We want to build a hybrid drone for training centres that teach mapping and power-line crews: a fixed-wing aircraft that takes off and lands vertically on batteries and cruises on petrol. The schools fly with students and mend things themselves in a plain workshop, so rigging should need only hex keys and a small spanner, and broken pieces should be cheap to replace. Plan on 60 aircraft a year. Aim for 30,000 euros each in parts and labour, with little money tied up in tooling before the first one ships.

It carries a 3 kg camera gimbal, which bolts on with four M4 screws on a 90 mm circle. I'd like two hours in the air with it, a transit speed of 100 km/h and the ability to slow to 70 km/h for mapping, plus five minutes of hover per flight. The span has to stay under 6 m for the hangars, and taken apart no piece may be longer than 3 m. Aim for 47 kg without fuel and camera. It works from -15 to 50 °C. Students will drop it on its wheels at up to 1.5 m/s, and one dead servo on a control surface mustn't lose the aircraft.

We have the usual light-aircraft workshop: paint booth, lathes, printers, ovens, mills, a laser, saws, forming and bending gear. Outside we can get castings, moulded plastics, carbon lay-up, extrusions, plating, forgings and circuit boards. Buy whatever is sold ready-made.

The designer's answer:

### What the aircraft has to carry

Fuel and camera add about 8.5 kg to the empty aircraft. My piece-by-piece estimate ends at 66 kg at take-off, so I size everything for that: 647 N. I take three load cases: a 3 g pull-up, one rotor pulling 280 N alone at the end of its boom, and a hard landing. For the landing I size the nose leg at 2 m/s, above the 1.5 m/s asked.

### Four fixed rotors and a pusher

Tilting rotors would save motors. They would also put a bearing and an actuator in the path of every 280 N thrust, for students to maintain. I fix four lift rotors on two booms and leave cruise to a petrol pusher behind the fuselage.

The booms stand 820 mm from the middle. There the rear rotor discs pass the pusher's disc with about 50 mm to spare; at 750 mm they would overlap. The booms also carry the inverted-V tail, clear of the pusher.

Each rotor hovers at 162 N. With a 965 mm propeller the ideal power is 162 × 9.5 m/s = 1.5 kW, or 2.2 kW with blade losses. At 2,840 rpm that is 7.4 N m, against 8 N m continuous and 14 N m peak from the direct-drive motor. With the camera on, each front rotor carries 171 N and needs 7.8 N m. That is too close for an estimate, so the motor must be chosen again with the larger wing's weight. At 260 N each, the four give 1.6 times the weight.

With 85% efficiency in motor and controller, two 44.4 V, 16 Ah packs supply 4 × 2.2 kW / 0.85 / 44.4 V = about 233 A. Using 80% of 32 Ah gives 6.6 minutes.

### Wing and cruise

The wing spans 5,325 mm and has 2.13 m² with the booms' width counted in. At 100 km/h it needs a lift coefficient of 0.64. If lift is eight times drag, the shaft power is 81 N × 27.8 m/s / 0.6 = 3.8 kW, well within the 8 kW flat twin. At 0.6 kg/kWh the 7.5 litre tank lasts about 2.4 hours. The 11 inch propeller pitch at 7,000 rpm runs out at 117 km/h.

### Shells at sixty a year

Moulded carbon shells would be lighter. Each half of the fuselage, wings and booms would need its own finished mould, occupied through every cure. I form the shells from PC instead, over simple tools, and rout the openings. They are bonded on, so a school replaces a whole wing or tail panel and not its skin. The price aim decides this, and mass pays for it.

PC alone is too soft. The wing and tail skins are only 0.6 to 0.8 mm thick, so bought foam core, 3 to 5 mm with a glass or carbon face, is bagged into them. The boom halves have 3° of draft. The flatter tail skins are laser-cut and draped hot. Frames, floors and most ribs are laser-cut plywood, and the floors' tenons locate the frames, so the fuselage needs no large jig.

### Two tubes hold wing and booms

A 7075 tube, 38.1 × 3.175 mm, runs through the centre wing and both booms and 300 mm into each outer wing. A 19.05 mm tube behind it stops rotation. Booms and wings slide on and are locked by M6 screws.

At 3 g the bending beside the fuselage mount is about 1,050 N m, with no relief counted for the wing's own weight. Divided by 2,811 mm³ that is 374 MPa, against a guaranteed yield of about 455 MPa. This is why the tube isn't 6061. Aircraft must carry 1.5 times that load without breaking, or 560 MPa. Typical 7075-T6 breaks at about 570, but drawn tube is guaranteed only about 530, so this isn't shown; a 2.7 mm wall would see 635 MPa. The tube must be sized again with the larger wing, on the guaranteed strength.

A front rotor pulling alone tries to pitch its boom. Aluminium torque ribs turn that couple into torsion in the main tube. Inside the boom, four 8 mm carbon tubes take the bending: 280 N × 0.66 m over 69 mm puts 1.35 kN in each, or 61 MPa. Two turned spacers per motor screw meet end to end, so the screws clamp aluminium and not the shell.

### Control surfaces

All four surfaces are alike, 900 mm long with the hinge 78 mm ahead of the trailing edge, so one pair of skins serves ailerons and tail. At full throw and 120 km/h a surface needs about 0.4 × 680 Pa × 0.070 m² × 0.078 m = 1.5 N m. Each has two servos rated at 2 N m, 3.5 N m peak.

The middle hinge locates the surface and the outer two float 1.5 mm each way. Over 35 K, PC moves 375 × 0.000065 × 35 = 0.85 mm there.

### Landing gear

The main legs are one bow of 7.94 mm 7075, bent at a 72 mm inside radius and bolted to two bars under the tank floor. A bow has no joints for students to wear out.

The nose leg is raked 24° and has 26 mm of travel, with a spring, a bought damper and a polyurethane stop. I estimate 1.3 kN on it at 1.5 m/s and 1.9 kN at 2 m/s. At 1.9 kN with the leg fully out, the 12.92 mm steel piston sees 1,900 × sin 24° × 101 mm / 212 mm³ = about 370 MPa in bending, with 13 MPa of compression on top. Quenched and tempered, its 42CrMo4 yields at 750 MPa or more. The 7075 strut is nearer its limit: at the block's lower edge it sees 1,900 × sin 24° × 311 mm / 772 mm³ = about 310 MPa, against 455 MPa yield.

### Petrol, current and cables

Petrol crazes PC. The tank is therefore filled and vented through fittings that end outside the belly, and a PET bulkhead shuts the middle windows between it and the avionics; the side windows pass cables. Open windows and the fuselage's four hollow longerons would lead fumes to the contactor. Once the cables are laid, the side windows are therefore packed with offcuts of foam core and sealed over with polysulphide, and each longeron's rear end is stopped with thickened epoxy before it is bonded in.

The lift packs feed a contactor, then a fuse for each motor. Each motor's speed controller sits inside the boom on a cover in the underside, with its own fan. Servos have separate fuses and a rail fed both by a small battery and by the engine's generator. One two-pole switch stops ignition, starter and lift power. Leads run inside wings and booms, except just before the lift motors, with keyed plugs at each field joint; the boom's plug mates as the boom slides home.

### Assembly and service

Frames and floors are bonded first, with the engine and steering fitted as their frames go in, and then the shells are closed. Landing gear, centre wing, booms, tail and outer wings follow, then batteries and hatches. At each boom shell's aft end a bead of neutral-cure silicone keeps rain out of the gap round the boom tube, which is under 1 mm. Rain also blows in through the camera's opening, so the nose frame's windows are closed round their cables with offcuts of foam core, set flush and sealed with the same silicone, to keep it from the lift batteries. In the field, two M6 screws hold each outer wing and two hold each boom. Each tail tube has a cross bolt and two clamps, and six small screws join the tail's apex. The control surfaces' servos come out through covers in the lower skins.

### Check against the brief

- **Mass, 47 kg: missed.** The estimate is 54 kg before wiring and about 58 kg with it. Bought parts alone exceed 25 kg. No cheap change saves 11 kg; can the schools accept 58 kg and what the larger wing adds?
- **70 km/h: missed.** It needs a lift coefficient of 1.3, which is at the stall. About 80 km/h is realistic. For a coefficient of 1.0 in the thinner air at 50 °C the wing must grow to 647 N / 207 Pa = 3.1 m², and further for its own added weight, mostly in chord to stay under 6 m span.
- **100 km/h and two hours:** to be tested.
- **Five minutes' hover:** to be tested. The sum gives 6.6, and cold packs give less.
- **Span under 6 m:** met, 5,325 mm.
- **Pieces under 3 m:** met. The longest is a boom with its skid, 2.64 m with propellers off. The fuselage with its centre wing is 2.33 m wide and needs a trailer.
- **Camera:** the mount is met, four clearance holes for M4 on 90 mm. By estimate the 3 kg moves the centre of gravity from 12 mm behind the rotors' middle to 41 mm ahead of it. The view straight down is to be tested with the gimbal. The chin hatch has a 90 mm opening below the mount. A 40 mm lens that ends 20 mm above the skin and sees 32° to each side needs most room behind its axis, where the rim lies 38 mm below it: 20 + 38 × tan 32° = 44 mm, of 45. That is with the fuselage level. At 80 km/h the nose stands about 3° up, the gimbal turns the lens back by as much, and the rim cuts the view behind to 30° at most, so the opening must reach further back. The whip antenna would hang in the picture there, so it sits 125 mm ahead of the mount's middle. The view to the side, for power lines, is missed: the hatch hides it, and a wider opening or a lower mount must be worked out from the gimbal's size and swing.
- **-15 to 50 °C:** to be tested. The hinges have the play; the speed controllers run about 40 K above the air in hover.
- **1.5 m/s landing:** to be tested. The main bow has no sum yet; its bending on both wheels and on one must be worked out first.
- **One dead servo:** missed if it jams, otherwise to be tested. The other has the torque, but must also drag the dead one's gears. A jammed servo isn't covered. Each surface must be split between its two servos, so that one half can counter the other, and a half left limp must be checked for flutter.
- **Hex keys and a spanner:** met. Rigging takes 2, 3, 4 and 5 mm keys, and a 7 mm spanner for the M4 lock nuts.
- **Mending in a plain workshop:** wings, tail panels and booms come off whole. For the bonded fuselage shells it isn't shown, and a patch repair must be worked out.
- **60 a year:** to be tested in production; the processes suit it.
- **30,000 euros, cheap spares and little tooling:** not costed. Formed shells, laser-cut plywood, stock tube and shared control surfaces serve all three; skins that are bonded on make the spares dearer. Parts, labour and tools must be priced before release.

Known weak spots: nothing has been load-tested. The booms pitch on the wing at an estimated 7 Hz, which the flight controller's gains must stay below. A fuel spill inside still wets the PC belly on its way to the drains. Trays under the tank and under the hose joints at the belly fittings must catch it and drain clear of the silencers and of the generator controller's air inlet, just behind those fittings.

Open points, not yet in the model below:
- **Hold up release:** the mass question, wing area and the tube wall and lift motors that go with it, the bow's bending, split surfaces, fuel trays, shell repair, costing, the camera's opening and its view to the side.

design.py (build123d, millimetres) builds the pieces and their assembly, and ends with product, the parts list, where each made piece names the folder of its shop programs. Part 1 of 6:

FILE: design.py
"""VTOL fixed-wing hybrid drone: petrol pusher, four electric lift rotors, twin booms, inverted-V tail."""

import math
from bisect import bisect
from collections import defaultdict, namedtuple
from functools import cache

from build123d import *

# X points to the nose and Y to the left wing tip; the main wing tube lies near x = 0.
# Screws in tapped holes are bought with a nylon locking patch, since liquid locker crazes PC

SPAN = 5325
RIGHT, LEFT = -1, 1
SIDES = (RIGHT, LEFT)
UP, DOWN = 1, -1
BOND = 0.15  # glue line between a shell and what is bonded into it
RIM = 0.09  # half the glue line between two half shells
SEALANT = 0.05  # under a fitting on a shell, and under a spar cap
SEAM = 0.8  # gap round a hatch or a control surface
SLOT_PLAY = 0.1  # each side of a tenon
TRIM_R = 6.5  # inside corners of routed openings
SHEET = 3.04  # stock aluminium sheet for the small fittings
PIN_SEAT = 3.98  # reamed undersize, to grip a 4 mm dowel
CLEAR = {3: 3.4, 4: 4.5, 5: 5.5, 6: 6.6, 8: 9}

# Fuselage rows: x, half width, keel, crown, fullness below, fullness above
HULL_WALL, WATERLINE, NOSE_RISE, NOSE_LIP, NOSE_LIP_H = 1.5, 502, 5.9, 0.4, {UP: 1.5, DOWN: 2.7}
HULL_END, SADDLE_REAR, SADDLE_FRONT, NOSE_JOINT, NOSE_END, SADDLE_BLEND = -738, -395, 152, 462, 1270, 30
HULL = [(HULL_END, 152, 376, 678, 2.2, 2.2), (-640, 156, 350, 680, 2.2, 2.2), (-530, 159, 329, 681.5, 2.2, 2.2), (-420, 160, 322, 682, 2.2, 2.2),
        (NOSE_JOINT, 160, 322, 682, 2.2, 2.2), (630, 157, 322, 677, 2.35, 2.1), (790, 147, 334, 665, 2.5, 2), (900, 133, 356, 653, 2.5, 2),
        (1000, 113, 393, 640, 2.5, 2), (1080, 90, 438, 628, 2.4, 2), (1150, 63, 486, 617, 2.3, 2), (1220, 33, 539, 607, 2.1, 2), (NOSE_END, 14.5, 571, 600, 2, 2)]
NOSE_TIP_LENGTH, PITOT_D, PITOT_LENGTH = 32, 8, 138

# Hatches: rear and front edge, half width at each, wall, wall of the shell round it, side of the hull
HATCH_WALL, CENTRE_WALL = 1.0, 0.8
Hatch = namedtuple("Hatch", "rear front rear_half front_half wall shell way", defaults=(HATCH_WALL, HULL_WALL, UP))
HATCHES = {"Engine hatch": Hatch(-710, -474, 64, 64), "Filler lid": Hatch(-368, -292, 78, 78, CENTRE_WALL, CENTRE_WALL), "Wing bay lid": Hatch(-222, -40, 52, 52, CENTRE_WALL, CENTRE_WALL),
           "Avionics hatch": Hatch(184, 440, 142, 142), "Battery hatch": Hatch(524, 856, 100, 85), "Antenna hatch": Hatch(924, 1100, 54, 36),
           "Belly hatch": Hatch(300, 424, 60, 60, HULL_WALL, HULL_WALL, DOWN)}  # the belly hatch gives a key's way to the nose leg's screws
HATCH_R, HATCH_LAND, HATCH_SCREW_IN = 9, 0.6, 8
# A land under each hatch: thickness, glue line, lap under the shell, and reach under the hatch at its sides and its ends
LAND_T, LAND_GLUE, LAND_LAP, LAND_REACH = 1.0, BOND, 12, (6, 14)
SEAM_STRIP, BOOM_STRIP = (20, 0.5), (12, 0.5)  # laps inside the seams of the hull and the booms
# Four square carbon longerons carry the nose past the hatches and across its joint: side and wall, angle round the body's section, rear and front end
HULL_LONGERON, HULL_LONGERON_AT, HULL_LONGERON_X = (8, 1), {UP: 21, DOWN: -61}, (-74, 660)
SPLICE_LAP, SPLICE_T, SPLICE_GAP = 15, 0.5, 2  # glass tape across the nose's joint, which stops so many degrees short of each longeron
CHIN_REAR, CHIN_DROP = 448, 58  # along and below the nose's parting
TABS, TAB_WIDTH, TAB_HOLE, BAY_TAB = {"Hatch tab": 32, "Chin tab": 23}, 10, 6, 36
FRONT_GNSS_X, REAR_GNSS_X, PATCH_X, SOCKET_X, STOP_SWITCH_X, WHIP_X, START_LEAD = 1015, -532, -326, 683, -604, 1110, (-503, -44)

# Frames (middle x, thickness) and floors (underside z, half width, tenon y, rear frame, front frame)
FRAMES = {"Firewall": (HULL_END + 4, 8), "Rear wing frame": (-411, 5), "Front wing frame": (161, 5), "Joint frame": (NOSE_JOINT, 8), "Nose frame": (882, 4), "Tip frame": (1215, 4)}
FLOORS = {"Engine floor": (446, 112, 70, "Firewall", "Rear wing frame"), "Tank floor": (386, 113, 60, "Rear wing frame", "Front wing frame"),
          "Avionics floor": (470, 125, 98, "Front wing frame", "Joint frame"), "Battery floor": (470, 108, 55, "Joint frame", "Nose frame"),
          "Payload deck": (572, 85, 45, "Nose frame", "Tip frame")}
FLOOR_T, TENON, FRAME_RING, LAYERS = 4, 30, 22, {"Firewall": 2, "Joint frame": 2}
RAIL_Y, RAIL_TOP, RAIL_W, RAIL_H, RAIL_DEPTHS, RAIL_RAMP = 100, 575, 15.88, 5, {"Main": 19, "Rear": 14}, 30  # depth at the ends, and under the mounts
GIRDER_Y, GIRDER_HOLE, GIRDER_TENON, STIFFENER_Y, STIFFENER_H = 110, 92, (415, 455), 92, 25
PAYLOAD_X, PAYLOAD_PCD, PAYLOAD_KG, PAYLOAD_SOCKET = 985, 90, 3, (908, -18)
LENS_D = 90  # the camera's opening in the chin hatch

# Wing: NACA four-digit sections, the leading edge at the origin of the wing's frame
FOIL_WALL, FLAP_WALL, SERVO_COVER_T = 0.6, 0.8, 1.0
# Sandwich skins: a section has 29 points a side; the nose tape ends at one, and the core runs between two
CENTRE_CORE, PANEL_CORE, TAIL_CORE, CORE_GLUE, TAPE_T, TAPE_END, CORE_START = 5, 4, 3, 0.1, 0.3, 6, 7
WING_LE, WING_Z, INCIDENCE, DIHEDRAL = 107, 626, 3.6, 2.4
ROOT_CHORD, TIP_CHORD, TIP_SETBACK, TIP_RAKE = 477, 254, 18, 3
ROOT_THICK, TIP_THICK, CAMBER = 0.15, 0.13, 0.035
CENTRE_HALF, PANEL_ROOT, PANEL_LENGTH, TIP_T = 779.5, 863, 1783, 3
RIB_T, ROOT_RIB_T, SPAR_X, SPAR_T, REAR_SPAR_T = 3, 6, -130.7, 6, 4
SPAR_SPAN, SPAR_CAP, SPAR_SINK = (1, 1636), (12, 2.5), PANEL_CORE  # the caps are bonded to the cores
CENTRE_RIBS, TORQUE_RIBS, TORQUE_RIB_T = (368, 570), (166, CENTRE_HALF - 6), 2.28
TORQUE_COLLAR, TORQUE_EAR, TORQUE_PCD, TORQUE_CLOCK = (23, 16), 6.5, 60, -30  # radius and length
PANEL_RIBS = (4, 146, 292, 518, 720, 990, 1230, 1456, 1630)
AILERON_Y, AILERON_HINGE_Z, AILERON_THROW, AILERON_SERVO_DIP = 990, 7.4, 20, 2.7
# Wing tubes: x, z, diameter, wall, sleeve diameter, reach into an outer panel
Tube = namedtuple("Tube", "x z d wall sleeve reach")
TUBES = {"Main": Tube(-107, 19.5, 38.1, 3.175, 41.275, 300), "Rear": Tube(-352, 14, 19.05, 1.5, 22.225, 154)}
SLEEVE_WALL, TUBE_CHAMFER, BOOM_LOCK_Y, PANEL_LOCK_Y = 1.4, 1, 806, 898
PLUG_LENGTH, PLUG_GLUE, PLUG_PEG = 116, 0.18, (3, 3)  # the glue line takes up the scatter of drawn tube; peg holes: diameter, depth
PLUG_LAND, PLUG_WAISTS = 25, {"Main": 23, "Rear": 9}  # length of each tapped end, and the diameter between them
KEYWAY_D, KEYWAY_PATCH = 15, (25, 0.3)  # over the wing's bolts
LOCK_CUPS, CUP_BOSS = {"Main": (38, 9.5), "Rear": (32, 7)}, 14  # diameter, height
LOCK_POST, POST_HOLE, LOCK_POSTS = (12.7, 3), 12.9, {"Main": (47, 65), "Rear": (57, 70)}  # diameter and wall; its hole in the boom; length, and its screw's
MOUNT_T, MOUNT_RING, MOUNT_FOOT, MOUNT_PLAY, MOUNT_REACH = 16, 6, 18, 0.25, {"Main": -40, "Rear": -32}
MOUNT_HOLES = {"Main": (0, -42, 22), "Rear": (0, -29, 14)}  # to save weight: place from the tube's axis, diameter
LOOM_WINDOW = (-150, -262)  # the cables' way between the wing tubes
# Plugs at the field joints: place in the wing's section, size, and how far the socket's and the plug's back stand from the seat
BOOM_PLUG_AT, BOOM_PLUG, BOOM_PLUG_BACKS, SOCKET_REACH = (-199, 16.5), (106, 24, 6), (18, 8), 6
PLUG_FLOAT, SOCKET_LEAD_IN = 1, 1.5
PLUG_FLANGE, PLUG_FLANGE_T, PLUG_SCREWS, PLUG_SHOULDER = (128, 28, 10), 2, (-59, 59), (4, 2.2)  # both halves are screwed on from outside
LEAD_PLUG_AT, LEAD_PLUG_D, LEAD_PLUG_BACKS = (-158.5, 22), 16, (20, 24)

# Booms, rows: x, half width, underside, top, corner radius
BOOM_Y, BOOM_Z, BOOM_WALL, BOOM_DRAFT = 820, 634, 1.2, 3
BOOM_HALF, BOOM_LOW, BOOM_HIGH, BOOM_R = 40, 588, 680, 10
BOOM_BOX = (BOOM_HALF, BOOM_LOW, BOOM_HIGH, BOOM_R)
BOOM_TAPER = [(-1340, 23.8, 609.8, 658.2, 23), (-1230, 27.5, 604, 663, 22), (-1100, 35, 594, 673, 17), (-1000, 39, 589, 678, 12), (-900, *BOOM_BOX)]
BOOM_HUMP = [(-330, *BOOM_BOX), *((x, BOOM_HALF, BOOM_LOW, top, BOOM_R) for x, top in ((-230, 686), (-120, 699), (-20, 706), (50, 699), (120, 685))), (190, *BOOM_BOX)]
BOOM_NOSE = [(702, *BOOM_BOX), (735, 38.5, 589.5, 678.5, 19), (765, 31, 600, 668, 25), (795, 16.5, 616, 652, 15), (814, 5, 628.5, 639.5, 4.2)]
FORMER_T, FORMERS, TUBE_FORMERS, SHELF_T, SHELF_Z, SHELF_LENGTH = 4, (-282, 102), (-1020, -1150), 6, (602, 666), 72
CHEEK_HALF, FORMER_WINDOW, BOOM_CORE = 42, 23, (56, 4)  # half heights; width and thickness of the side walls' core
# A carbon tube in each corner carries the boom's bending, sprung inward along the taper: y and z from the axis, front end, start of the bend, rear end
LONGERON, LONGERON_AT, LONGERON_X, LONGERON_BEND = (8, 1), (34.7, 34.4), (700, -880, -1152), 16
# Each lift station: motor x, speed controller x, where the phase leads come out
Station = namedtuple("Station", "motor esc leads")
STATIONS = {"front": Station(660, 468, 562), "rear": Station(-840, -612, -706)}
BAY_LENGTH, BAY_WIDTH, COVER_T, ESC_SIZE, ESC_HOLES = 220, 60, 1.21, (112, 50, 22), (100, 38)  # the controllers' bays in the underside
# A fan blows through the shrouded fins under each controller: its side, height and throat; the channels' depth, width, pitch and number
FAN, FAN_THROAT, SHROUD_T, CHANNELS = (40, 20), 38, 1, (12, 3.4, 5.2, 9)
COOLER_H = FAN[1] + SHROUD_T + CHANNELS[0]
ESC_AHEAD, ESC_FAN_X, VENT_SLOT, VENT_PITCH, BAY_OUTLET = 8, 26, 5.4, 7.2, (-92, -56)  # the inlet stays clear of the boom's strap
GROMMET_D, GROMMET_Y = 16, -17.5
MOTOR_PCD, PAD_D, PAD_BORE, PAD_H, PAD_HOLE = 60, 76, 48, 14, 8  # lift motor base: 4 x M6 on a 60 circle
SPACER_D, SPACER_HEAD, SPACER_SHANK = 9.5, (13, 11.5), (SHELF_Z[1] - SHELF_Z[0] + SHELF_T) / 2
MOTOR_D, MOTOR_H, MOTOR_HUB, PROP_PCD, PROP_HUB, PILOT_D = 122, 46, 54, 30, 18, 10  # lift propeller: 10 pilot, 4 x M4
PROP_ANGLES = {("front", RIGHT): 23, ("rear", RIGHT): 65, ("front", LEFT): -39, ("rear", LEFT): 3}
# Blades: radius, chord, thickness, pitch angle, sweep of the middle
LIFT_BLADE = [(14, 36, 16, 0, 0), (45, 38, 14, 8, 0), (85, 66, 11, 21, -2), (130, 90, 9, 21, -3), (200, 84, 7, 15, -2), (300, 64, 5, 10, 0), (400, 42, 3.2, 8, 1), (460, 24, 2, 7, 1), (482, 9, 1.2, 6, 0)]
PUSHER_BLADE = [(20, 34, 24, 0, 0), (55, 42, 20, 28, 0), (110, 60, 13, 22, 0), (180, 60, 9, 14, 0), (260, 48, 6, 10, 0), (330, 32, 3.5, 8, 0), (365, 14, 1.6, 7, -4)]
STRAP_W, STRAP_T = 25, 1.5

# Tail
TAIL_LE, TAIL_CHORD, TAIL_THICK, TAIL_SLOPE, TAIL_LENGTH = -1590, 315, 0.13, 39, 1030
BOOM_TUBE, TAIL_TUBE, BOOM_TUBE_D, TAIL_TUBE_D, TAIL_TUBE_WALL = (-1588, -1008), (-1920, -1420), 44.45, 41.275, 1.2
TAIL_SPAR_X, TAIL_SPAR_D, TAIL_SPAR_WALL, TAIL_SPAR, TAIL_LEAD_X = -70, 22, 1, (-14, 1040), -98
TAIL_RIBS, TAIL_END_RIBS = (225, 515, 845), (60, TAIL_LENGTH - 1.5)
SPAR_SOCKET, TAIL_LOCK_HOLE = 40, 4.2  # length of the block round the spar's root
RUDDER_Y, RUDDER_THROW, HINGE_SIGHT = 535, 25, (32, 7)  # holes over the hinge arms' screws: ahead of the hinge, diameter
APEX_POCKETS, APEX_WALL = ((32, 55), (85, 209)), 3
APEX_NOSE, APEX_LENGTH, APEX_FLAT, LATCH_X, LATCH_SIZE, LATCH_HOLES, APEX_SCREW_Y = 22, 215, 14, -100, (66, 26, 6.35), (44, 14), 10
CLAMP_X, CLAMP_PITCH, CLAMP_W, CLAMP_T, CLAMP_LUG, CLAMP_BOLT, CLAMP_TAKE_UP, SLIT = -1556, 38, 16, 1, 4, 33, 2, (3.175, 90)
SKID_T, SKID_SPLAY = 4.76, 7.3
SKID_REAR = [(-27, 26), (-23, 100), (-29, 170), (-68, 245), (-150, 338), (-274, 424)]
SKID_FRONT = [(27, 26), (27, 100), (9, 175), (-42, 258), (-136, 352), (-270, 432)]

# The four control surfaces are alike
FLAP_CHORD, FLAP_LENGTH, FLAP_R, FLAP_LIP, FLAP_SPAR = 78, 900, 11.5, 6, 14
FLAP_HINGES, FLAP_HORNS, FLAP_SLOT, HORN_ROOT = (-375, 0, 375), (-155, 155), 4.4, (-20, -4)
HINGE_PLAY = {"Locating sleeve": 0.25, "Floating sleeve": 1.5}
HINGE_T, HINGE_TENON, HINGE_EYE, HINGE_END, HINGE_BUSH, HINGE_WINDOW = 6.35, 8, 5, 38, (4, 5.5, 6), (6, 31)  # the window in the nose: its edge and half length
HINGE_BLOCK, HINGE_FLANGE = (11.5, 14), (16, 2)  # width and height; side and thickness
# Every servo works its horn through a parallelogram. Standard servo case: 40 x 20, holes at 48 x 10
ARM, LEVER_T, ROD, EYE_T, ROD_PLAY, BALL_D, BALL_NECK = 36, 3, 100, 5, 0.1, 6, 4
SERVO_CASE, SERVO_HOLES, SERVO_OFFSET, SERVO_SEAT, SERVO_TOP, SERVO_FLANGE = (40, 20, 38), (48, 10), 10, -15, -5, 2.5
SERVO_RIB_T, SERVO_WINDOW = 4, (61, 127, -58, 14)

# Engine: distances behind the firewall. Mount: 4 x M6 on a 90 square; hub: 10 pilot, 6 x M5
CRANK_Z, ENGINE_SQUARE, ISOLATOR, CYLINDER_AT, GENERATOR_AT, HUB_AT, PUSHER_HUB, PUSHER_PCD = 548, 90, 15, 72, 207, 240, 28, 36
ISOLATOR_D, ISOLATOR_PILOT, ISOLATOR_SLEEVE, SNUBBER = 24, 15, (9.525, 1.5), (6.4, 25, 1.5)
THROTTLE_AT, THROTTLE_THROW = (-800, 34, 645), 37.5
PLUG_WAY, LOW_WAY, FUEL_WAY = (78, 612), (22, 474), (-10, 620)  # y and z of the firewall's cable and hose holes
FIREWALL_WAYS, WAY_D = [FUEL_WAY, *((side * y, z) for side in SIDES for y, z in (PLUG_WAY, LOW_WAY))], 20
# Petrol crazes PC, so the tank is filled and breathes outside the hull, under the belly and away from the silencers
VENT_AT, FILLER_AT, VENT_LENGTH, FILLER_LENGTH, BUSH_HOLE = (-475, -30), (-475, -62), 90, 30, 10
BARB, HOSE_END, CLIP_AT = (4, 4.6, 12), (5.7, 16), 4  # for 3 x 5 hose: shank, ridge and length; the hose's swollen diameter and length
DRAINS, DRAIN_D = (-420, -402, -135, -68, 152), 5  # in the keel, at each frame of the tank and engine bays
BULKHEAD, BULKHEAD_T, BULKHEAD_SLOT = (90, 396, 650), 0.5, (72, 558, 591)  # half width, lower and upper edge
# The generator controller's air comes up a duct in the belly, and leaves by slots under the engine bay
GENERATOR_FINS, GENERATOR_FAN_X, DUCT, BELLY_OUTLET = (88, 50), 20, (42, 1.2), (-706, -666, 8, (-27, -9, 9, 27))

# Main gear: the bow's flats from the middle out (length, slope, rear and front edge at its outer end)
WHEEL_X, WHEEL_Y, MAIN_WHEEL, NOSE_WHEEL = -216, 450, (140, 90, 44), (110, 68, 32)  # tyre, rim, width
BOW_T, BOW_R, BOW_TOP, BOW_X, BOW_HALF, BOW_TOE, BOW_AXLE_HOLE = 7.94, 72, 316, -135, 52, 14, 12.1
BOW_FLATS = [(153, 0, -187, -83), (144, 25, -203, -125), (100, 56, -232, -178), (42.5, 90, -238, -194)]
GEAR_BAR, GEAR_BAR_Y, GEAR_BAR_HOLE, GEAR_BOLTS, GEAR_FRAME_T = (114, 15.875, 38.1), 50, 25, 64, 9
GEAR_TIE, TIE_SCREW_Z, TIE_HOLE, TIE_TAP_DEPTH = (72, 2.28), 345, 6.1, 17.5  # half width and thickness
HUB_W, BEARING, AXLE_COLLAR = 34, (8, 22, 7), 5  # 608 bearings on 8 mm axles
BALL_ROW = (12.5, 19, 1.5)  # diameter of the inner ring and over the balls, and their distance from each face
STUB_SHOULDER, STUB_SPIGOT, STUB_JOURNAL, STUB_TAPS = 20, 12, 7.98, {8: 18.5, 5: 12}  # diameters, and depth of each thread

# Nose gear: heights along the strut from the axle
NOSE_AXLE_X, RAKE, STEER_THROW, STROKE = 624, 24, 30, (-5, 21)
CROWN, STRUT, STRUT_D, STRUT_WALL, PISTON_TOP, PISTON_BORE, BORE_DEPTH = (59, 71), (98, 368), 22.225, 3, 160, 16.5, 90
COLLAR_R, HUB_R, CROWN_BORE, CROWN_EAR, TAP_DEPTH, BLOCK_TAP_DEPTH = 16, 15, 12, 8, 11, 15
LUG_X, LUG_W, LINK, FORK_HALF, FORK_SCREW, COLLAR_AT = -23, 7.94, 55, HUB_W / 2 + AXLE_COLLAR, 6.5, 104
NOSE_BLOCK, NOSE_BLOCK_HALF, BLOCK_BOLTS, TRAY_SCREW, THRUST_H, SEAT_H = (306, 350), 32, (23, 338, 354), (28, 11), 10, 16
BACKPLATE_T, BACKPLATE_BOLT, BLOCK_BUSH = 9.53, (53, 458), (9.525, 2)
BLOCK_HOLES, BLOCK_HOLE_D = [(x, side * 22.5) for x in (5, 22) for side in SIDES], 14  # to save weight
DAMPER, DAMPER_ROD, DAMPER_STUD = (16, 57), 4, 6  # diameter and length of its body; its rod screws into the piston

# Equipment
TANK_X, TANK, TANK_WALL, TANK_R, TANK_STRAPS = -60, (330, 168, 165), 2, 24, (30, -130)
PACK_X, PACK_Y, PACK, PACK_STRAPS, RX_PACK_X, RX_PACK = 780, 39, (191, 78, 130), (730, 830), 620, (46, 140, 36)
PACK_SLIDE, PACK_PLUG_AT, PACK_PLUG, PACK_POLES = 40, (570, 583), (50, 34, 16), 17
BOARD_AT, BOARD, BOARD_HOLES, BOARD_LIFT, BOARD_SPACER = (400, -41), (110, 146, 2), (102, 138), 8, (6.35, 1.5)
PILOT_AT, PILOT, PAD_T = (395, 62), (95, 46, 32), 5
POLE_X, WAY_PITCH = {"plus": 18, "minus": -18}, 18  # the fuse box's outlets
TEE_NUT = (4, 10, 0.8)  # barrel, flange and its thickness
# Flanged boxes: floor, x, y, size
BOXES = {"Data radio": ("Avionics floor", 298, 78, (60, 44, 20)), "Contactor": ("Avionics floor", 296, -45, (66, 66, 72)), "Fuse box": ("Avionics floor", 214, 0, (60, 170, 42)),
         "Airspeed sensor": ("Payload deck", 1090, 0, (30, 22, 14)), "Ignition unit": ("Engine floor", -630, -52, (76, 48, 26)),
         "Generator controller": ("Engine floor", -560, 52, (110, 60, 34))}
BOX_EAR, BOX_EAR_T = 6, 2


def sin(angle):
    return math.sin(math.radians(angle))


def cos(angle):
    return math.cos(math.radians(angle))


def tan(angle):
    return math.tan(math.radians(angle))


def steps(a, b, count):
    return [a + (b - a) * k / count for k in range(count + 1)]


def grid(length, width):
    return [(i * length / 2, j * width / 2) for i in (-1, 1) for j in (-1, 1)]


def circle(pcd, count, start=0):
    return [(pcd / 2 * cos(start + 360 * k / count), pcd / 2 * sin(start + 360 * k / count)) for k in range(count)]


def point(frame, *local):
    return (frame * Pos(*local)).position


def heading(frame, *local):
    return point(frame, *local) - frame.position


def facing(origin, z_dir, x_dir=(1, 0, 0)):
    z, x = Vector(z_dir).normalized(), Vector(x_dir)
    x = x if abs(x.normalized().dot(z)) < 0.99 else Vector(0, 1, 0)
    return Plane(origin, x - z * x.dot(z), z).location


def fair(rows, x, level=(False, False)):
    """The row at x on curves that pass through the rows and never overshoot them; level: that end runs out parallel to X."""
    k = min(max(bisect([r[0] for r in rows], x) - 1, 0), len(rows) - 2)

    def rate(i):
        return [(v - u) / (rows[i + 1][0] - rows[i][0]) for u, v in zip(rows[i][1:], rows[i + 1][1:])]

    def slope(i):
        if i in (0, len(rows) - 1):
            return [0 if level[i > 0] else v for v in rate(max(i - 1, 0))]
        return [2 * p * q / (p + q) if p * q > 0 else 0 for p, q in zip(rate(i - 1), rate(i))]

    h = rows[k + 1][0] - rows[k][0]
    t = (x - rows[k][0]) / h
    s = min(max(t, 0), 1)
    return [(1 + 2 * s) * (1 - s) ** 2 * a + s * (1 - s) ** 2 * h * p + s * s * (3 - 2 * s) * b + s * s * (s - 1) * h * q + (t - s) * h * (p if t < 0 else q)
            for a, b, p, q in zip(rows[k][1:], rows[k + 1][1:], slope(k), slope(k + 1))]


def ring(*runs):
    """A closed wire: a spline through each run of points, and straight lines between the runs."""
    edges = []
    for run, following in zip(runs, runs[1:] + runs[:1]):
        if len(run) > 2:
            edges.append(Edge.make_spline([Vector(p) for p in run], parameters=list(range(len(run)))))
        elif len(run) == 2:
            edges.append(Edge.make_line(*run))
        edges.append(Edge.make_line(run[-1], following[0]))
    return Wire(edges)


def upward(wire):
    face = Face(wire)
    return face if face.normal_at().Z > 0 else -face


def outline(*corners):
    """A face in XY with straight sides; a corner is (x, y) or (x, y, radius)."""
    edges, ends = [], []
    for before, here, after in zip(corners[-1:] + corners[:-1], corners, corners[1:] + corners[:1]):
        at, radius = Vector(*here[:2]), here[2] if len(here) > 2 else 0
        a, b = (Vector(*before[:2]) - at).normalized(), (Vector(*after[:2]) - at).normalized()
        half = a.get_angle(b) / 2
        ends.append((at + a * (radius / tan(half)), at + (a + b).normalized() * (radius / sin(half) - radius), at + b * (radius / tan(half))) if radius and half < 89.9 else (at, at, at))
    for (start, middle, end), following in zip(ends, ends[1:] + ends[:1]):
        if (end - start).length > 1e-6:
            edges.append(Edge.make_three_point_arc(start, middle, end))
        if (following[0] - end).length > 1e-6:
            edges.append(Edge.make_line(end, following[0]))
    return upward(Wire(edges))


def window(x0, x1, y0, y1, radius=0):
    return outline((x0, y0, radius), (x1, y0, radius), (x1, y1, radius), (x0, y1, radius))


def disc(x, y, d):
    return Face(Wire.make_circle(d / 2, Plane((x, y, 0))))


def punch(face, frame=Location(), start=-1000, end=1000):
    return Solid.extrude(face.moved(Pos(0, 0, start)), (0, 0, end - start)).moved(frame)


def bore(frame, d, depth, above=0.0):
    """A hole that enters at the frame's origin and runs down its Z."""
    return Solid.make_cylinder(d / 2, depth + above, Plane(frame * Pos(0, 0, -depth)))


def flat_piece(thickness, face, *openings):
    """A piece cut from sheet, lying about its middle plane."""
    with BuildPart() as piece:
        with BuildSketch(Plane.XY.offset(-thickness / 2)):
            add(face)
            for opening in openings:
                add(opening, mode=Mode.SUBTRACT)
        extrude(amount=thickness)
    return piece.part


def turned(*profile):
    """A round piece about Z from its (radius, z) corners."""
    with BuildPart() as piece:
        with BuildSketch(Plane.XZ):
            add(outline(*profile))
        revolve(axis=Axis.Z)
    return piece.part


def tube(d, wall, start, end, *holes):
    with BuildPart() as piece:
        with BuildSketch(Plane.XY.offset(start)):
            Circle(d / 2)
            Circle(d / 2 - wall, mode=Mode.SUBTRACT)
        extrude(amount=end - start)
        for hole in holes:
            add(hole, mode=Mode.SUBTRACT)
    return piece.part


def trimmed(body, *openings):
    with BuildPart() as piece:
        add(body)
        for opening in openings:
            add(opening, mode=Mode.SUBTRACT)
    return piece.part


def mirrored(part):
    with BuildPart() as piece:
        add(part)
        mirror(about=Plane.XZ, mode=Mode.REPLACE)
    return piece.part


WING_AT = Location((WING_LE, 0, WING_Z), (0, -INCIDENCE, 0))
PANEL_AT = WING_AT * Location((0, PANEL_ROOT, 0), (DIHEDRAL, 0, 0))  # the left outer wing
BOOM_AT = Pos(0, BOOM_Y, BOOM_Z)  # the left boom
TAIL_AT = Location((TAIL_LE, -BOOM_Y, BOOM_Z), (TAIL_SLOPE, 0, 0))  # the right tail panel
APEX_AT = Pos(TAIL_LE, 0, BOOM_Z + BOOM_Y * tan(TAIL_SLOPE))
NOSE_AT = Location((NOSE_JOINT, 0, WATERLINE), (0, -NOSE_RISE, 0))  # the nose's parting
STRUT_AT = Location((NOSE_AXLE_X, 0, NOSE_WHEEL[0] / 2), (0, -RAKE, 0))
ENGINE_AT = facing((HULL_END, 0, CRANK_Z), (-1, 0, 0), (0, 0, 1))  # Z aft along the crankshaft, X up
ACROSS = Plane.YZ.location  # a frame's sketch: X to the left, Y up
ALONG = Plane.XZ.location  # a rib's sketch: X forward, Y up
SPANWISE = Rot(-90, 0, 0) * Rot(0, 0, -90)  # a tube along Y whose own X points up


# ================================================================ fuselage

def hull_row(x, inset=0.0):
    """Half width, keel, parting, crown and the fullness below and above, so far inside the outer face."""
    half, keel, crown, below, above = fair(HULL, x)
    grow = [inset * math.hypot(1, b - a) for a, b in zip(fair(HULL, x - 0.5), fair(HULL, x + 0.5))]
    return half - grow[0], keel + grow[1], WATERLINE + max(x - NOSE_JOINT, 0) * tan(NOSE_RISE), crown - grow[2], below, above


def hull_point(x, angle, inset=0.0):
    """Angle 0 is the left parting, 90 the crown, -90 the keel."""
    half, keel, mid, crown, below, above = hull_row(x, inset)
    power, high = (above, crown - mid) if sin(angle) > 0 else (below, mid - keel)
    reach = (abs(cos(angle)) ** power + abs(sin(angle)) ** power) ** (-1 / power)
    return Vector(x, half * reach * cos(angle), mid + high * reach * sin(angle))


def hull_z(x, y, way=UP, inset=0.0):
    half, keel, mid, crown, below, above = hull_row(x, inset)
    power, end = (above, crown) if way == UP else (below, keel)
    return mid + (end - mid) * max(1 - abs(y / half) ** power, 0) ** (1 / power)


def hull_y(x, z, inset=0.0):
    half, keel, mid, crown, below, above = hull_row(x, inset)
    power, end = (above, crown) if z > mid else (below, keel)
    return half * max(1 - abs((z - mid) / (end - mid)) ** power, 0) ** (1 / power)


def on_hull(x, y, way=UP, ahead=1):
    """A frame on the outer face: Z out of it, X along the fuselage."""
    here, fore, side = (Vector(u, v, hull_z(u, v, way)) for u, v in ((x, y), (x + 0.01, y), (x, y + 0.01)))
    return facing(here, (fore - here).cross(side - here) * (way * 1e4), (ahead, 0, 0))


def hull_arch(x, way, inset=0.0, lift=0.0):
    arch = [hull_point(x, way * angle, inset) for angle in steps(0, 180, 24)]
    return [arch[0] + (0, 0, way * lift), *arch[1:-1], arch[-1] + (0, 0, way * lift)]


def hull_stations(start, end):
    return steps(start, end, round((end - start) / 20))


@cache
def body_skin(way):
    return Solid.make_loft([ring(hull_arch(x, way, 0, RIM), hull_arch(x, way, HULL_WALL, RIM)[::-1]) for x in hull_stations(HULL_END, NOSE_JOINT - RIM)])


@cache
def nose_skin(way):
    """Half of the nose; the trimmed flange leaves a small lip along the parting."""
    def section(x):
        outer, inner = hull_arch(x, way, 0, NOSE_LIP_H[way]), hull_arch(x, way, HULL_WALL, RIM)
        lip = outer[0].Y + NOSE_LIP
        return ring([(x, lip, inner[0].Z)], [(x, lip, outer[0].Z)], outer, [(x, -lip, outer[0].Z)], [(x, -lip, inner[0].Z)], inner[::-1])
    return Solid.make_loft([section(x) for x in hull_stations(NOSE_JOINT + RIM, NOSE_END)])


def hatch_frame(name):
    """The plane in which a hatch's long edges lie, Z out of the hull."""
    h = HATCHES[name]
    rear, front = (Vector(x, 0, hull_z(x, half, h.way) - h.way * HATCH_LAND) for x, half in ((h.rear, h.rear_half), (h.front, h.front_half)))
    return facing(rear, (front - rear).cross(Vector(0, h.way, 0)))


def hatch_outline(name, frame, grow=0.0, ends=None):
    """A hatch's edge as seen down the frame's Z, grown at its sides, and alike or by ends at its ends."""
    h, plane = HATCHES[name], Plane(hatch_frame(name))

    def edge(x, side):
        y = hull_y(x, plane.origin.Z + h.way * HATCH_LAND + (x - h.rear) * plane.x_dir.Z / plane.x_dir.X) * side
        dx = (ends or grow) * ((x == h.front) - (x == h.rear))
        local = Plane(frame).to_local_coords(Vector(x + dx, y + side * grow, hull_z(x, y, h.way)))
        return Vector(local.X, local.Y)

    middle = (h.rear + h.front) / 2
    loop = [(h.rear, -1), (middle, -1), (h.front, -1), (h.front, 0), (h.front, 1), (middle, 1), (h.rear, 1), (h.rear, 0), (h.rear, -1)]
    sides = [[edge(*p) for p in loop[k:k + 3]] for k in (0, 2, 4, 6)]
    face = upward(Wire([Edge.make_three_point_arc(a, b, c) if (b - (a + c) / 2).cross((c - a).normalized()).length > 0.1 else Edge.make_line(a, c) for a, b, c in sides]))
    return face.fillet_2d(max(HATCH_R + grow, TRIM_R), face.vertices())


def chin_seats():
    rear = NOSE_JOINT + CHIN_REAR * cos(NOSE_RISE) + HATCH_SCREW_IN + 8
    return [on_hull(x, side * y, DOWN, ahead) for x, y, ahead in ((rear, 122, -1), (1182, 9, 1)) for side in SIDES]


def hatch_seats(name):
    """Where a hatch's four screws sit; X points over the nearer edge."""
    if name == "Chin hatch":
        return chin_seats()
    h = HATCHES[name]
    return [on_hull(x, side * (half - 14), h.way, ahead) for x, half, ahead in ((h.rear + HATCH_SCREW_IN, h.rear_half, -1), (h.front - HATCH_SCREW_IN, h.front_half, 1)) for side in SIDES]


def under_hull(seat, wall, spots):
    """How far below the seat a flat piece with these corners lies against the inner face."""
    def outside(depth):
        return any(abs((p := point(seat, u, v, -depth)).Y) >= hull_y(p.X, p.Z, wall + 0.01) for u, v in spots)
    return next(depth for depth in steps(wall, wall + 3, 150) if not outside(depth))


# What goes through each hatch: seat, hole diameter
HATCH_FITTINGS = {"Engine hatch": [(on_hull(REAR_GNSS_X, 0), 10.5), (on_hull(STOP_SWITCH_X, 0), 6.6), (on_hull(*START_LEAD), GROMMET_D)], "Filler lid": [(on_hull(PATCH_X, 0), 6.6)],
                  "Battery hatch": [(on_hull(SOCKET_X, 0), 6.6)], "Antenna hatch": [(on_hull(FRONT_GNSS_X, 0), 10.5)], "Chin hatch": [(on_hull(WHIP_X, 0, DOWN), 6.6)]}


def hatch_holes(name):
    frame = (NOSE_AT if name == "Chin hatch" else hatch_frame(name)).inverse()
    return [(frame * seat, d) for seat, d in [*((seat, CLEAR[3]) for seat in hatch_seats(name)), *HATCH_FITTINGS.get(name, [])]]


def hatch_layer(name, outer, inner):
    """A layer of the hull round a hatch, between two depths, in the hatch's frame."""
    h = HATCHES[name]
    sections = [ring(hull_arch(x, h.way, outer), hull_arch(x, h.way, inner)[::-1]) for x in hull_stations(h.rear - 20, h.front + 20)]
    return Solid.make_loft(sections).moved(hatch_frame(name).inverse())


def make_hatch(name):
    h = HATCHES[name]
    with BuildPart() as hatch:
        add(punch(hatch_outline(name, hatch_frame(name)), start=0, end=150))
        add(hatch_layer(name, 0, h.wall), mode=Mode.INTERSECT)
        for seat, d in hatch_holes(name):
            add(bore(seat, d, 5, 2), mode=Mode.SUBTRACT)
    return hatch.part


def land_depths(name):
    """Of a land's two faces under the hull's outer one."""
    top = HATCHES[name].shell + LAND_GLUE
    return top, top + LAND_T


def land_window(name):
    return hatch_outline(name, hatch_frame(name), *(-reach for reach in LAND_REACH))


def land_holes(name):
    return [(seat, CLEAR[3] + 0.6) for seat, _ in hatch_holes(name)[:4]]


def make_hatch_land(name):
    """Bonded inside the shell, it closes the seam from below and bears the hatch all round"""
    h, edge = HATCHES[name], hatch_outline(name, hatch_frame(name)).bounding_box()
    normal = heading(on_hull((h.rear + h.front) / 2, (h.rear_half + h.front_half) / 2, h.way), 0, 0, 1)
    drop = land_depths(name)[1] * abs(normal.Z) + LAND_LAP * normal.Y - HATCH_LAND
    with BuildPart() as land:
        add(punch(window(edge.min.X - LAND_LAP, edge.max.X + LAND_LAP, -200, 200), start=-round(drop), end=150))
        add(hatch_layer(name, *land_depths(name)), mode=Mode.INTERSECT)
        if abs(normal.Z) > normal.Y:  # a shallow wall would run out in a feather edge
            blunt = math.floor(land.part.bounding_box().max.Y) - 1
            add(punch(window(edge.min.X - 2 * LAND_LAP, edge.max.X + 2 * LAND_LAP, -blunt, blunt)), mode=Mode.INTERSECT)
        add([punch(land_window(name)), *(bore(seat, d, 7) for seat, d in land_holes(name))], mode=Mode.SUBTRACT)
    return land.part


def make_hatch_seal(name):
    """Foam tape on the land, drawn as the hatch squeezes it"""
    with BuildPart() as seal:
        add(punch(hatch_outline(name, hatch_frame(name), -2), start=-20, end=150))
        add(hatch_layer(name, HATCH_WALL, land_depths(name)[0]), mode=Mode.INTERSECT)
        add([punch(land_window(name)), *(bore(seat, d, 7) for seat, d in land_holes(name))], mode=Mode.SUBTRACT)
    return seal.part


def chin_room(grow):
    return Solid.make_box(500, 400, 300, Plane((CHIN_REAR - grow, -200, grow - CHIN_DROP - 300)))


def make_chin_hatch():
    with BuildPart() as hatch:
        add(chin_room(0))
        add(nose_skin(DOWN).moved(NOSE_AT.inverse()), mode=Mode.INTERSECT)
        add(punch(disc(PAYLOAD_X, 0, LENS_D), NOSE_AT.inverse()), mode=Mode.SUBTRACT)
        for seat, d in hatch_holes("Chin hatch"):
            add(bore(seat, d, 5, 2), mode=Mode.SUBTRACT)
    return hatch.part


def wing_notch():
    """The opening in the fuselage's back that the centre wing closes, seen from above."""
    rear, front = ((x - WING_LE) / cos(INCIDENCE) + way * SEAM for x, way in ((SADDLE_REAR, -1), (SADDLE_FRONT, 1.6)))
    seat = [point(WING_AT, x, 0, min(root_z(x, DOWN), 0) - SEAM if -ROOT_CHORD < x < 12 else -SEAM) for x in steps(-ROOT_CHORD + 40, -60, 6)]
    seat = [point(WING_AT, rear, 0, -2 * SEAM), *seat, point(WING_AT, -14, 0, root_z(-26, DOWN) - SEAM), point(WING_AT, front, 0, -2 * SEAM)]
    left = [(p.X, hull_y(p.X, p.Z), r) for p, r in zip(seat, [TRIM_R, *[200] * 7, 60, TRIM_R])]
    ends = [(point(WING_AT, x, 0, 0).X - (hull_z(0, 0) - point(WING_AT, x, 0, 0).Z) * tan(INCIDENCE) * (x < 0), y) for x, y, _ in ((rear, *left[0][1:]), (front, *left[-1][1:]))]
    left = [(*ends[0], TRIM_R), *left[1:-1], (*ends[1], TRIM_R)]
    return outline(*left, *((x, -y, r) for x, y, r in left[::-1]))


def gear_slots():
    length, width, _ = GEAR_BAR
    return [window(BOW_X - length / 2 - 2, BOW_X + length / 2 + 2, y - width / 2 - 1, y + width / 2 + 1, 3.5) for y in (-GEAR_BAR_Y, GEAR_BAR_Y)]


def strut_opening():
    """In the nose's frame."""
    at = Plane(NOSE_AT).to_local_coords(point(STRUT_AT, 0, 0, (hull_row(NOSE_JOINT)[1] - NOSE_WHEEL[0] / 2) / cos(RAKE)))
    return window(at.X - 19, at.X + 19, -17, 17, 16.5)


def make_body_top():
    return trimmed(body_skin(UP), punch(wing_notch()), *(punch(hatch_outline(name, Location(), SEAM)) for name in ("Engine hatch", "Avionics hatch")))


FUEL_SEATS = {"Vent mast": (on_hull(*VENT_AT, DOWN), 6.6), "Fuelling valve": (on_hull(*FILLER_AT, DOWN), 10.5)}
DUCT_AT = Pos(BOXES["Generator controller"][1] + GENERATOR_FAN_X, BOXES["Generator controller"][2], FLOORS["Engine floor"][0] + FLOOR_T - COOLER_H - 0.5)
BELLY_HOLES = [*FUEL_SEATS.values(), *((on_hull(x, 0, DOWN), DRAIN_D) for x in DRAINS)]


def belly_openings():
    rear, front, width, rows = BELLY_OUTLET
    air = [disc(DUCT_AT.position.X, DUCT_AT.position.Y, DUCT[0] + 2 * BOND), *(window(rear, front, y - width / 2, y + width / 2, 3.5) for y in rows)]
    return [*gear_slots(), hatch_outline("Belly hatch", Location(), SEAM), *air]


def make_body_bottom():
    return trimmed(body_skin(DOWN), *(punch(face) for face in belly_openings()), *(bore(seat, d, 5, 2) for seat, d in BELLY_HOLES))


def make_air_duct():
    """From the belly up to the generator controller's fan, with three vanes that keep fingers and stones out"""
    (d, wall), mouth = DUCT, DUCT_AT.inverse() * on_hull(DUCT_AT.position.X, DUCT_AT.position.Y, DOWN)
    with BuildPart() as duct:
        with BuildSketch():
            Circle(d / 2)
            Circle(d / 2 - wall, mode=Mode.SUBTRACT)
        extrude(amount=mouth.position.Z - d)
        with BuildSketch():
            with GridLocations(0, d / 4, 1, 3):
                Rectangle(d, wall)
            Circle(d / 2 - wall / 2, mode=Mode.INTERSECT)
        extrude(amount=-4)
        split(bisect_by=Plane(mouth), keep=Keep.BOTTOM)
    return duct.part


def make_fuel_bulkhead():
    """Shuts the front wing frame's middle windows between tank and avionics; the looms are potted in its slot, and the side windows are packed and sealed round their cables"""
    (half, low, high), (slot, under, over) = BULKHEAD, BULKHEAD_SLOT
    return flat_piece(BULKHEAD_T, window(-half, half, low - WATERLINE, high - WATERLINE, 10), window(-slot, slot, under - WATERLINE, over - WATERLINE, 6))


def longeron_corners(x, way, grow=0.0, out=0.0):
    """Of the left upper or lower longeron, which keeps its height or its distance from the keel; out: carried on through the shell."""
    at, inset, side = hull_point(0, HULL_LONGERON_AT[way], HULL_WALL), HULL_WALL + CORE_GLUE, HULL_LONGERON[0]
    a, b = (Vector(x, hull_y(x, at.Z + u, inset), at.Z + u) if way == UP else Vector(x, at.Y + u, hull_z(x, at.Y + u, DOWN, inset)) for u in (-side / 2, side / 2))
    along = (b - a).normalized()
    inward, half = Vector(1, 0, 0).cross(along), side / 2 + grow
    return [(a + b) / 2 + along * (u * half) + inward * (side / 2 + v * half - out * (v < 0)) for u, v in ((-1, -1), (1, -1), (1, 1), (-1, 1))]


def make_hull_longeron(way, side):
    """Sold straight, and drawn as it lies bonded along the shell; the lower two also edge the belly hatch. Thickened epoxy stops its rear end against fumes"""
    def bar(grow, past):
        stations = hull_stations(*HULL_LONGERON_X)
        return Solid.make_loft([Wire.make_polygon(longeron_corners(x, way, grow)) for x in (stations[0] - past, *stations[1:-1], stations[-1] + past)])
    longeron = trimmed(bar(0, 0), bar(-HULL_LONGERON[1], 1))
    return longeron if side == LEFT else mirrored(longeron)


# Each splice: the angles between which it runs, and its rear edge; the crown's butts against the avionics hatch's land
SPLICES = {"Crown splice": (HULL_LONGERON_AT[UP], 180 - HULL_LONGERON_AT[UP], HATCHES["Avionics hatch"].front + LAND_LAP + 2 * BOND),
           "Keel splice": (-180 - HULL_LONGERON_AT[DOWN], HULL_LONGERON_AT[DOWN], NOSE_JOINT - SPLICE_LAP),
           "Left splice": (HULL_LONGERON_AT[DOWN], HULL_LONGERON_AT[UP], NOSE_JOINT - SPLICE_LAP),
           "Right splice": (180 - HULL_LONGERON_AT[UP], 180 - HULL_LONGERON_AT[DOWN], NOSE_JOINT - SPLICE_LAP)}


def make_splice(name):
    """Sold flat, and drawn as it lies round the joint frame; the body's and the nose's shells both lap on it"""
    start, end, rear = SPLICES[name]

    def run(x, depth):
        return [hull_point(x, angle, HULL_WALL + CORE_GLUE + depth) for angle in steps(start + SPLICE_GAP, end - SPLICE_GAP, 18)]
    return Solid.make_loft([ring(run(x, 0), run(x, SPLICE_T)[::-1]) for x in (rear, NOSE_JOINT, NOSE_JOINT + SPLICE_LAP)], ruled=True)


SEAM_RUNS = {"Body seam strip": (Pos(0, 0, WATERLINE), HULL_END + FRAMES["Firewall"][1] + BOND, NOSE_JOINT - SPLICE_LAP - BOND), "Nose seam strip": (NOSE_AT, SPLICE_LAP + 2, 720)}


def make_seam_strip(name):
    """Sold flat, and drawn as it lies behind the left parting, which is its X; both half shells lap on it"""
    (frame, start, end), (width, thickness) = SEAM_RUNS[name], SEAM_STRIP

    def section(x):
        outer = [Vector(x, min(hull_y(p.X, p.Z, HULL_WALL + CORE_GLUE) for p in (point(frame, x, 0, z), point(frame, x, 0, -z))), z) for z in steps(-width / 2, width / 2, 4)]
        return ring(outer, [p - (0, thickness, 0) for p in outer[::-1]])
    return Solid.make_loft([section(x) for x in hull_stations(start, end)])


def make_nose_top():
    return trimmed(nose_skin(UP).moved(NOSE_AT.inverse()), *(punch(hatch_outline(name, NOSE_AT, SEAM)) for name in ("Battery hatch", "Antenna hatch")))


def make_nose_bottom():
    return trimmed(nose_skin(DOWN).moved(NOSE_AT.inverse()), chin_room(SEAM), punch(strut_opening()))


def nose_tip_profile():
    half = hull_row(NOSE_END)[0]
    spigot, hole = half - HULL_WALL - 0.35, PITOT_D / 2 + 0.05
    return [(hole, -8), (spigot - 0.5, -8), (spigot, -7.5), (spigot, 0), (half, 0), (hole + 1.2, NOSE_TIP_LENGTH), (hole, NOSE_TIP_LENGTH)]


def make_nose_tip():
    return turned(*nose_tip_profile())

def make_hatch_tab(name):
    """Bonded under an opening's rim, and tapped for a screw of its hatch or servo cover"""
    return flat_piece(SHEET, window(-TAB_HOLE, TABS[name] - TAB_HOLE, -TAB_WIDTH / 2, TAB_WIDTH / 2, 3), disc(0, 0, 3))


# ---------------------------------------------------------------- frames and floors

def frame_face(x, thickness, lining=0.0):
    """Inside the narrower of the frame's two faces."""
    runs = [[min((hull_point(x + d, way * a, HULL_WALL + lining + BOND) for d in (-thickness / 2, thickness / 2)), key=lambda p: math.hypot(p.Y, p.Z - hull_row(x)[2]))
             for a in steps(1, 179, 24)] for way in (UP, DOWN)]
    return upward(ring([(p.Y, p.Z - WATERLINE) for p in runs[0]], [(p.Y, p.Z - WATERLINE) for p in runs[1][::-1]]))


def frame_window(x, heights, most=999):
    left = [(min(hull_y(x, z, FRAME_RING), most), z - WATERLINE, 12) for z in heights]
    return outline(*left, *((-y, z, r) for y, z, r in left[::-1]))


def mortise(y, z, width, height):
    return window(y - width / 2 - SLOT_PLAY, y + width / 2 + SLOT_PLAY, z - SLOT_PLAY - WATERLINE, z + height + SLOT_PLAY - WATERLINE)


def floor_tenons(name, frame):
    return [(0, 20)] if frame == "Tip frame" else [(side * FLOORS[name][2], TENON) for side in SIDES]


def block_holes(d=CLEAR[5]):
    y, *heights = BLOCK_BOLTS
    return [disc(side * y, z - WATERLINE, d) for side in SIDES for z in heights]


def backplate_holes(d):
    return [disc(side * BACKPLATE_BOLT[0], BACKPLATE_BOLT[1] - WATERLINE, d) for side in SIDES]


def make_backplate():
    """Behind the joint frame; its legs lead the nose leg's moment up to the floors, clear of the steering arm. They bear 2.4 kN at the wheel."""
    y, top = BACKPLATE_BOLT
    edge = [(32, 331, 20), (y + 11, 350, 12), (y + 7, top + 9, 6), (y - 7, top + 9, 6), (y - 9, 363, 8)]
    face = outline(*((side * u, z - WATERLINE, r) for side in SIDES for u, z, r in edge[::side]))
    return flat_piece(BACKPLATE_T, face, *block_holes(), *backplate_holes(5))


def make_block_bush():
    """In the joint frame, so that the nose block's screws clamp metal and not plywood"""
    return tube(*BLOCK_BUSH, 0, FRAMES["Joint frame"][1])


def make_frame(name):
    x, thickness = FRAMES[name]
    openings = [mortise(y, z, width, FLOOR_T) for floor, (z, _, _, *ends) in FLOORS.items() if name in ends for y, width in floor_tenons(floor, name)]
    if name == "Firewall":
        openings += [disc(y, CRANK_Z + z - WATERLINE, ISOLATOR_PILOT) for y, z in grid(ENGINE_SQUARE, ENGINE_SQUARE)]
        _, y, z = THROTTLE_AT
        openings += [mortise(y + SERVO_SEAT - SHEET / 2, z - 9, SHEET, 18), window(y - 1.5, y + EYE_T + 1.5, z - ARM - 6 - WATERLINE, z - ARM + 13 - WATERLINE, 3)]
        openings += [disc(y, z - WATERLINE, WAY_D) for y, z in FIREWALL_WAYS]
    elif "wing" in name:
        openings += [mortise(side * RAIL_Y, RAIL_TOP - RAIL_H, RAIL_W, RAIL_H) for side in SIDES]
        openings += [mortise(side * GIRDER_Y, GIRDER_TENON[0], FLOOR_T, GIRDER_TENON[1] - GIRDER_TENON[0]) for side in SIDES]
        openings += [frame_window(x, (492, 645), 76), frame_window(x, (404, 434 if name.startswith("Rear") else 456), 86)]
        openings += [window(side * 112 - 20, side * 112 + 20, 490 - WATERLINE, 544 - WATERLINE, 12) for side in SIDES]
    elif name == "Joint frame":
        openings += [*block_holes(BLOCK_BUSH[0] + 2 * SLOT_PLAY), *backplate_holes(CLEAR[5]), frame_window(x, (490, 590, 646)), frame_window(x, (362, 410, 445))]
    elif name == "Nose frame":
        openings += [frame_window(x, (490, 558)), frame_window(x, (590, 622)), frame_window(x, (392, 455))]
    else:
        openings.append(disc(0, hull_row(NOSE_END)[2] - WATERLINE, PITOT_D + 2 * SLOT_PLAY))
    if "wing" in name or name == "Nose frame":
        mid, half = hull_row(x)[2], SEAM_STRIP[0] / 2 + 1
        floor = hull_y(x + thickness / 2, mid + half, HULL_WALL + 2 * BOND + SEAM_STRIP[1])
        openings += [window(side * floor, side * 200, mid - half - WATERLINE, mid + half - WATERLINE) for side in SIDES]
    if HULL_LONGERON_X[0] < x < HULL_LONGERON_X[1]:
        openings += [outline(*((side * p.Y, p.Z - WATERLINE) for p in longeron_corners(x, way, BOND, 5))) for way in (UP, DOWN) for side in SIDES]
    return flat_piece(thickness / LAYERS.get(name, 1), frame_face(x, thickness, (SPLICE_T + SEALANT) * (name == "Joint frame")), *openings)


def strap_slots(x, half):
    return [window(x - STRAP_W / 2 - 0.3, x + STRAP_W / 2 + 0.3, side * (half + 2) - 2.3, side * (half + 2) + 2.3, 0.5) for side in SIDES]


def box_screws(name):
    _, x, y, (length, _, _) = BOXES[name]
    return [(x + way * (length / 2 + BOX_EAR), y) for way in (-1, 1)]


GEAR_FRAME_X = [BOW_X + way * (GEAR_BAR[0] - GEAR_FRAME_T) / 2 for way in (-1, 1)]
GEAR_TENON_Y = 40


def floor_span(name):
    (rear, rear_t), (front, front_t) = (FRAMES[end] for end in FLOORS[name][3:])
    return rear + rear_t / 2, front - front_t / 2, rear_t, front_t


def floor_screws(name):
    """Each has a tee nut in the floor, so that the boxes and the board come out from above."""
    board = [(BOARD_AT[0] + x, BOARD_AT[1] + y) for x, y in grid(*BOARD_HOLES) if name == "Avionics floor"]
    return [at for box in BOXES if BOXES[box][0] == name for at in box_screws(box)] + board


def make_floor(name):
    _, half, _, *ends = FLOORS[name]
    (start, end, rear_t, front_t), nose = floor_span(name), 24 if name == "Payload deck" else half
    openings = [disc(*at, TEE_NUT[0]) for at in floor_screws(name)]
    if name == "Tank floor":
        openings += [slot for x in TANK_STRAPS for slot in strap_slots(x, TANK[1] / 2)]
        openings += [window(x - GEAR_FRAME_T / 2 - SLOT_PLAY, x + GEAR_FRAME_T / 2 + SLOT_PLAY, side * GEAR_TENON_Y - TENON / 2 - SLOT_PLAY, side * GEAR_TENON_Y + TENON / 2 + SLOT_PLAY)
                     for x in GEAR_FRAME_X for side in SIDES]
        openings += [window(a, b, -w, w, 15) for a, b, w in ((-385, -240, 80), (-170, -100, 55), (-60, 70, 55))]
    elif name == "Battery floor":
        openings += [slot for x in PACK_STRAPS for slot in strap_slots(x, PACK_Y + PACK[1] / 2)]
        openings += [slot.moved(Location((RX_PACK_X, 0, 0), (0, 0, 90))) for slot in strap_slots(0, RX_PACK[0] / 2)]
        openings += [disc(x, side * 40, 44) for x in steps(PACK_X - 60, PACK_X + 60, 2) for side in SIDES]
        openings.append(window(start + 14, RX_PACK_X - 38, -62, 62, 15))  # to the steering servo
    elif name == "Avionics floor":
        openings += [disc(298, 22, 40), window(194, 234, -66, 66, 15), window(BOARD_AT[0] - 38, BOARD_AT[0] + 38, BOARD_AT[1] - 55, BOARD_AT[1] + 55, 15)]
    elif name == "Payload deck":
        openings += [disc(PAYLOAD_X, 0, 22), *(disc(PAYLOAD_X + x, y, CLEAR[4]) for x, y in circle(PAYLOAD_PCD, 4, 45))]  # gimbal: 4 x M4 on a 90 circle
        openings += [disc(*PAYLOAD_SOCKET, LEAD_PLUG_D + 2 * SLOT_PLAY), disc(915, 36, 40), disc(1160, 0, 44)]
    else:
        (_, x, y, _), (length, width) = BOXES["Generator controller"], GENERATOR_FINS
        openings += [window(-560, -430, -88, -10, 20), disc(-680, 52, 64), disc(-455, 52, 54), window(x - length / 2 - 6, x + length / 2 + 1, y - width / 2 - 1, y + width / 2 + 1, 3)]
    with BuildSketch() as deck:
        add(outline((start, -half), (end, -nose), (end, nose), (start, half)))
        for frame, a, b in ((ends[0], start - rear_t, start), (ends[1], end, end + front_t)):
            for y, width in floor_tenons(name, frame):
                add(window(a, b, y - width / 2, y + width / 2))
    return flat_piece(FLOOR_T, deck.sketch, *openings)


def make_tank_girder():
    """Stands on the tank floor and laps the wing rail: it stiffens the rail against the booms' pitching, and carries the main gear's load up to the wing."""
    (start, end, rear_t, front_t), (low, high) = floor_span("Tank floor"), GIRDER_TENON
    foot = FLOORS["Tank floor"][0] + FLOOR_T
    with BuildSketch() as web:
        add([window(start, end, foot, RAIL_TOP), window(start - rear_t, end + front_t, low, high)])
    return flat_piece(FLOOR_T, web.sketch, *(disc(x, (foot + RAIL_TOP) / 2, GIRDER_HOLE) for x in steps(start + 66, end - 66, 4)))


def make_floor_stiffener():
    """Under the lift batteries."""
    return flat_piece(FLOOR_T, window(*floor_span("Battery floor")[:2], -STIFFENER_H, 0))


def make_gear_frame():
    top = FLOORS["Tank floor"][0] - WATERLINE
    with BuildSketch() as web:
        add(frame_face(BOW_X, GEAR_FRAME_T))
        add(window(-200, 200, top, 300), mode=Mode.SUBTRACT)
        with Locations(*((side * GEAR_TENON_Y, top + FLOOR_T / 2) for side in SIDES)):
            Rectangle(TENON, FLOOR_T)
    return flat_piece(GEAR_FRAME_T, web.sketch, *(mortise(side * GEAR_BAR_Y, BOW_TOP, *GEAR_BAR[1:]) for side in SIDES))
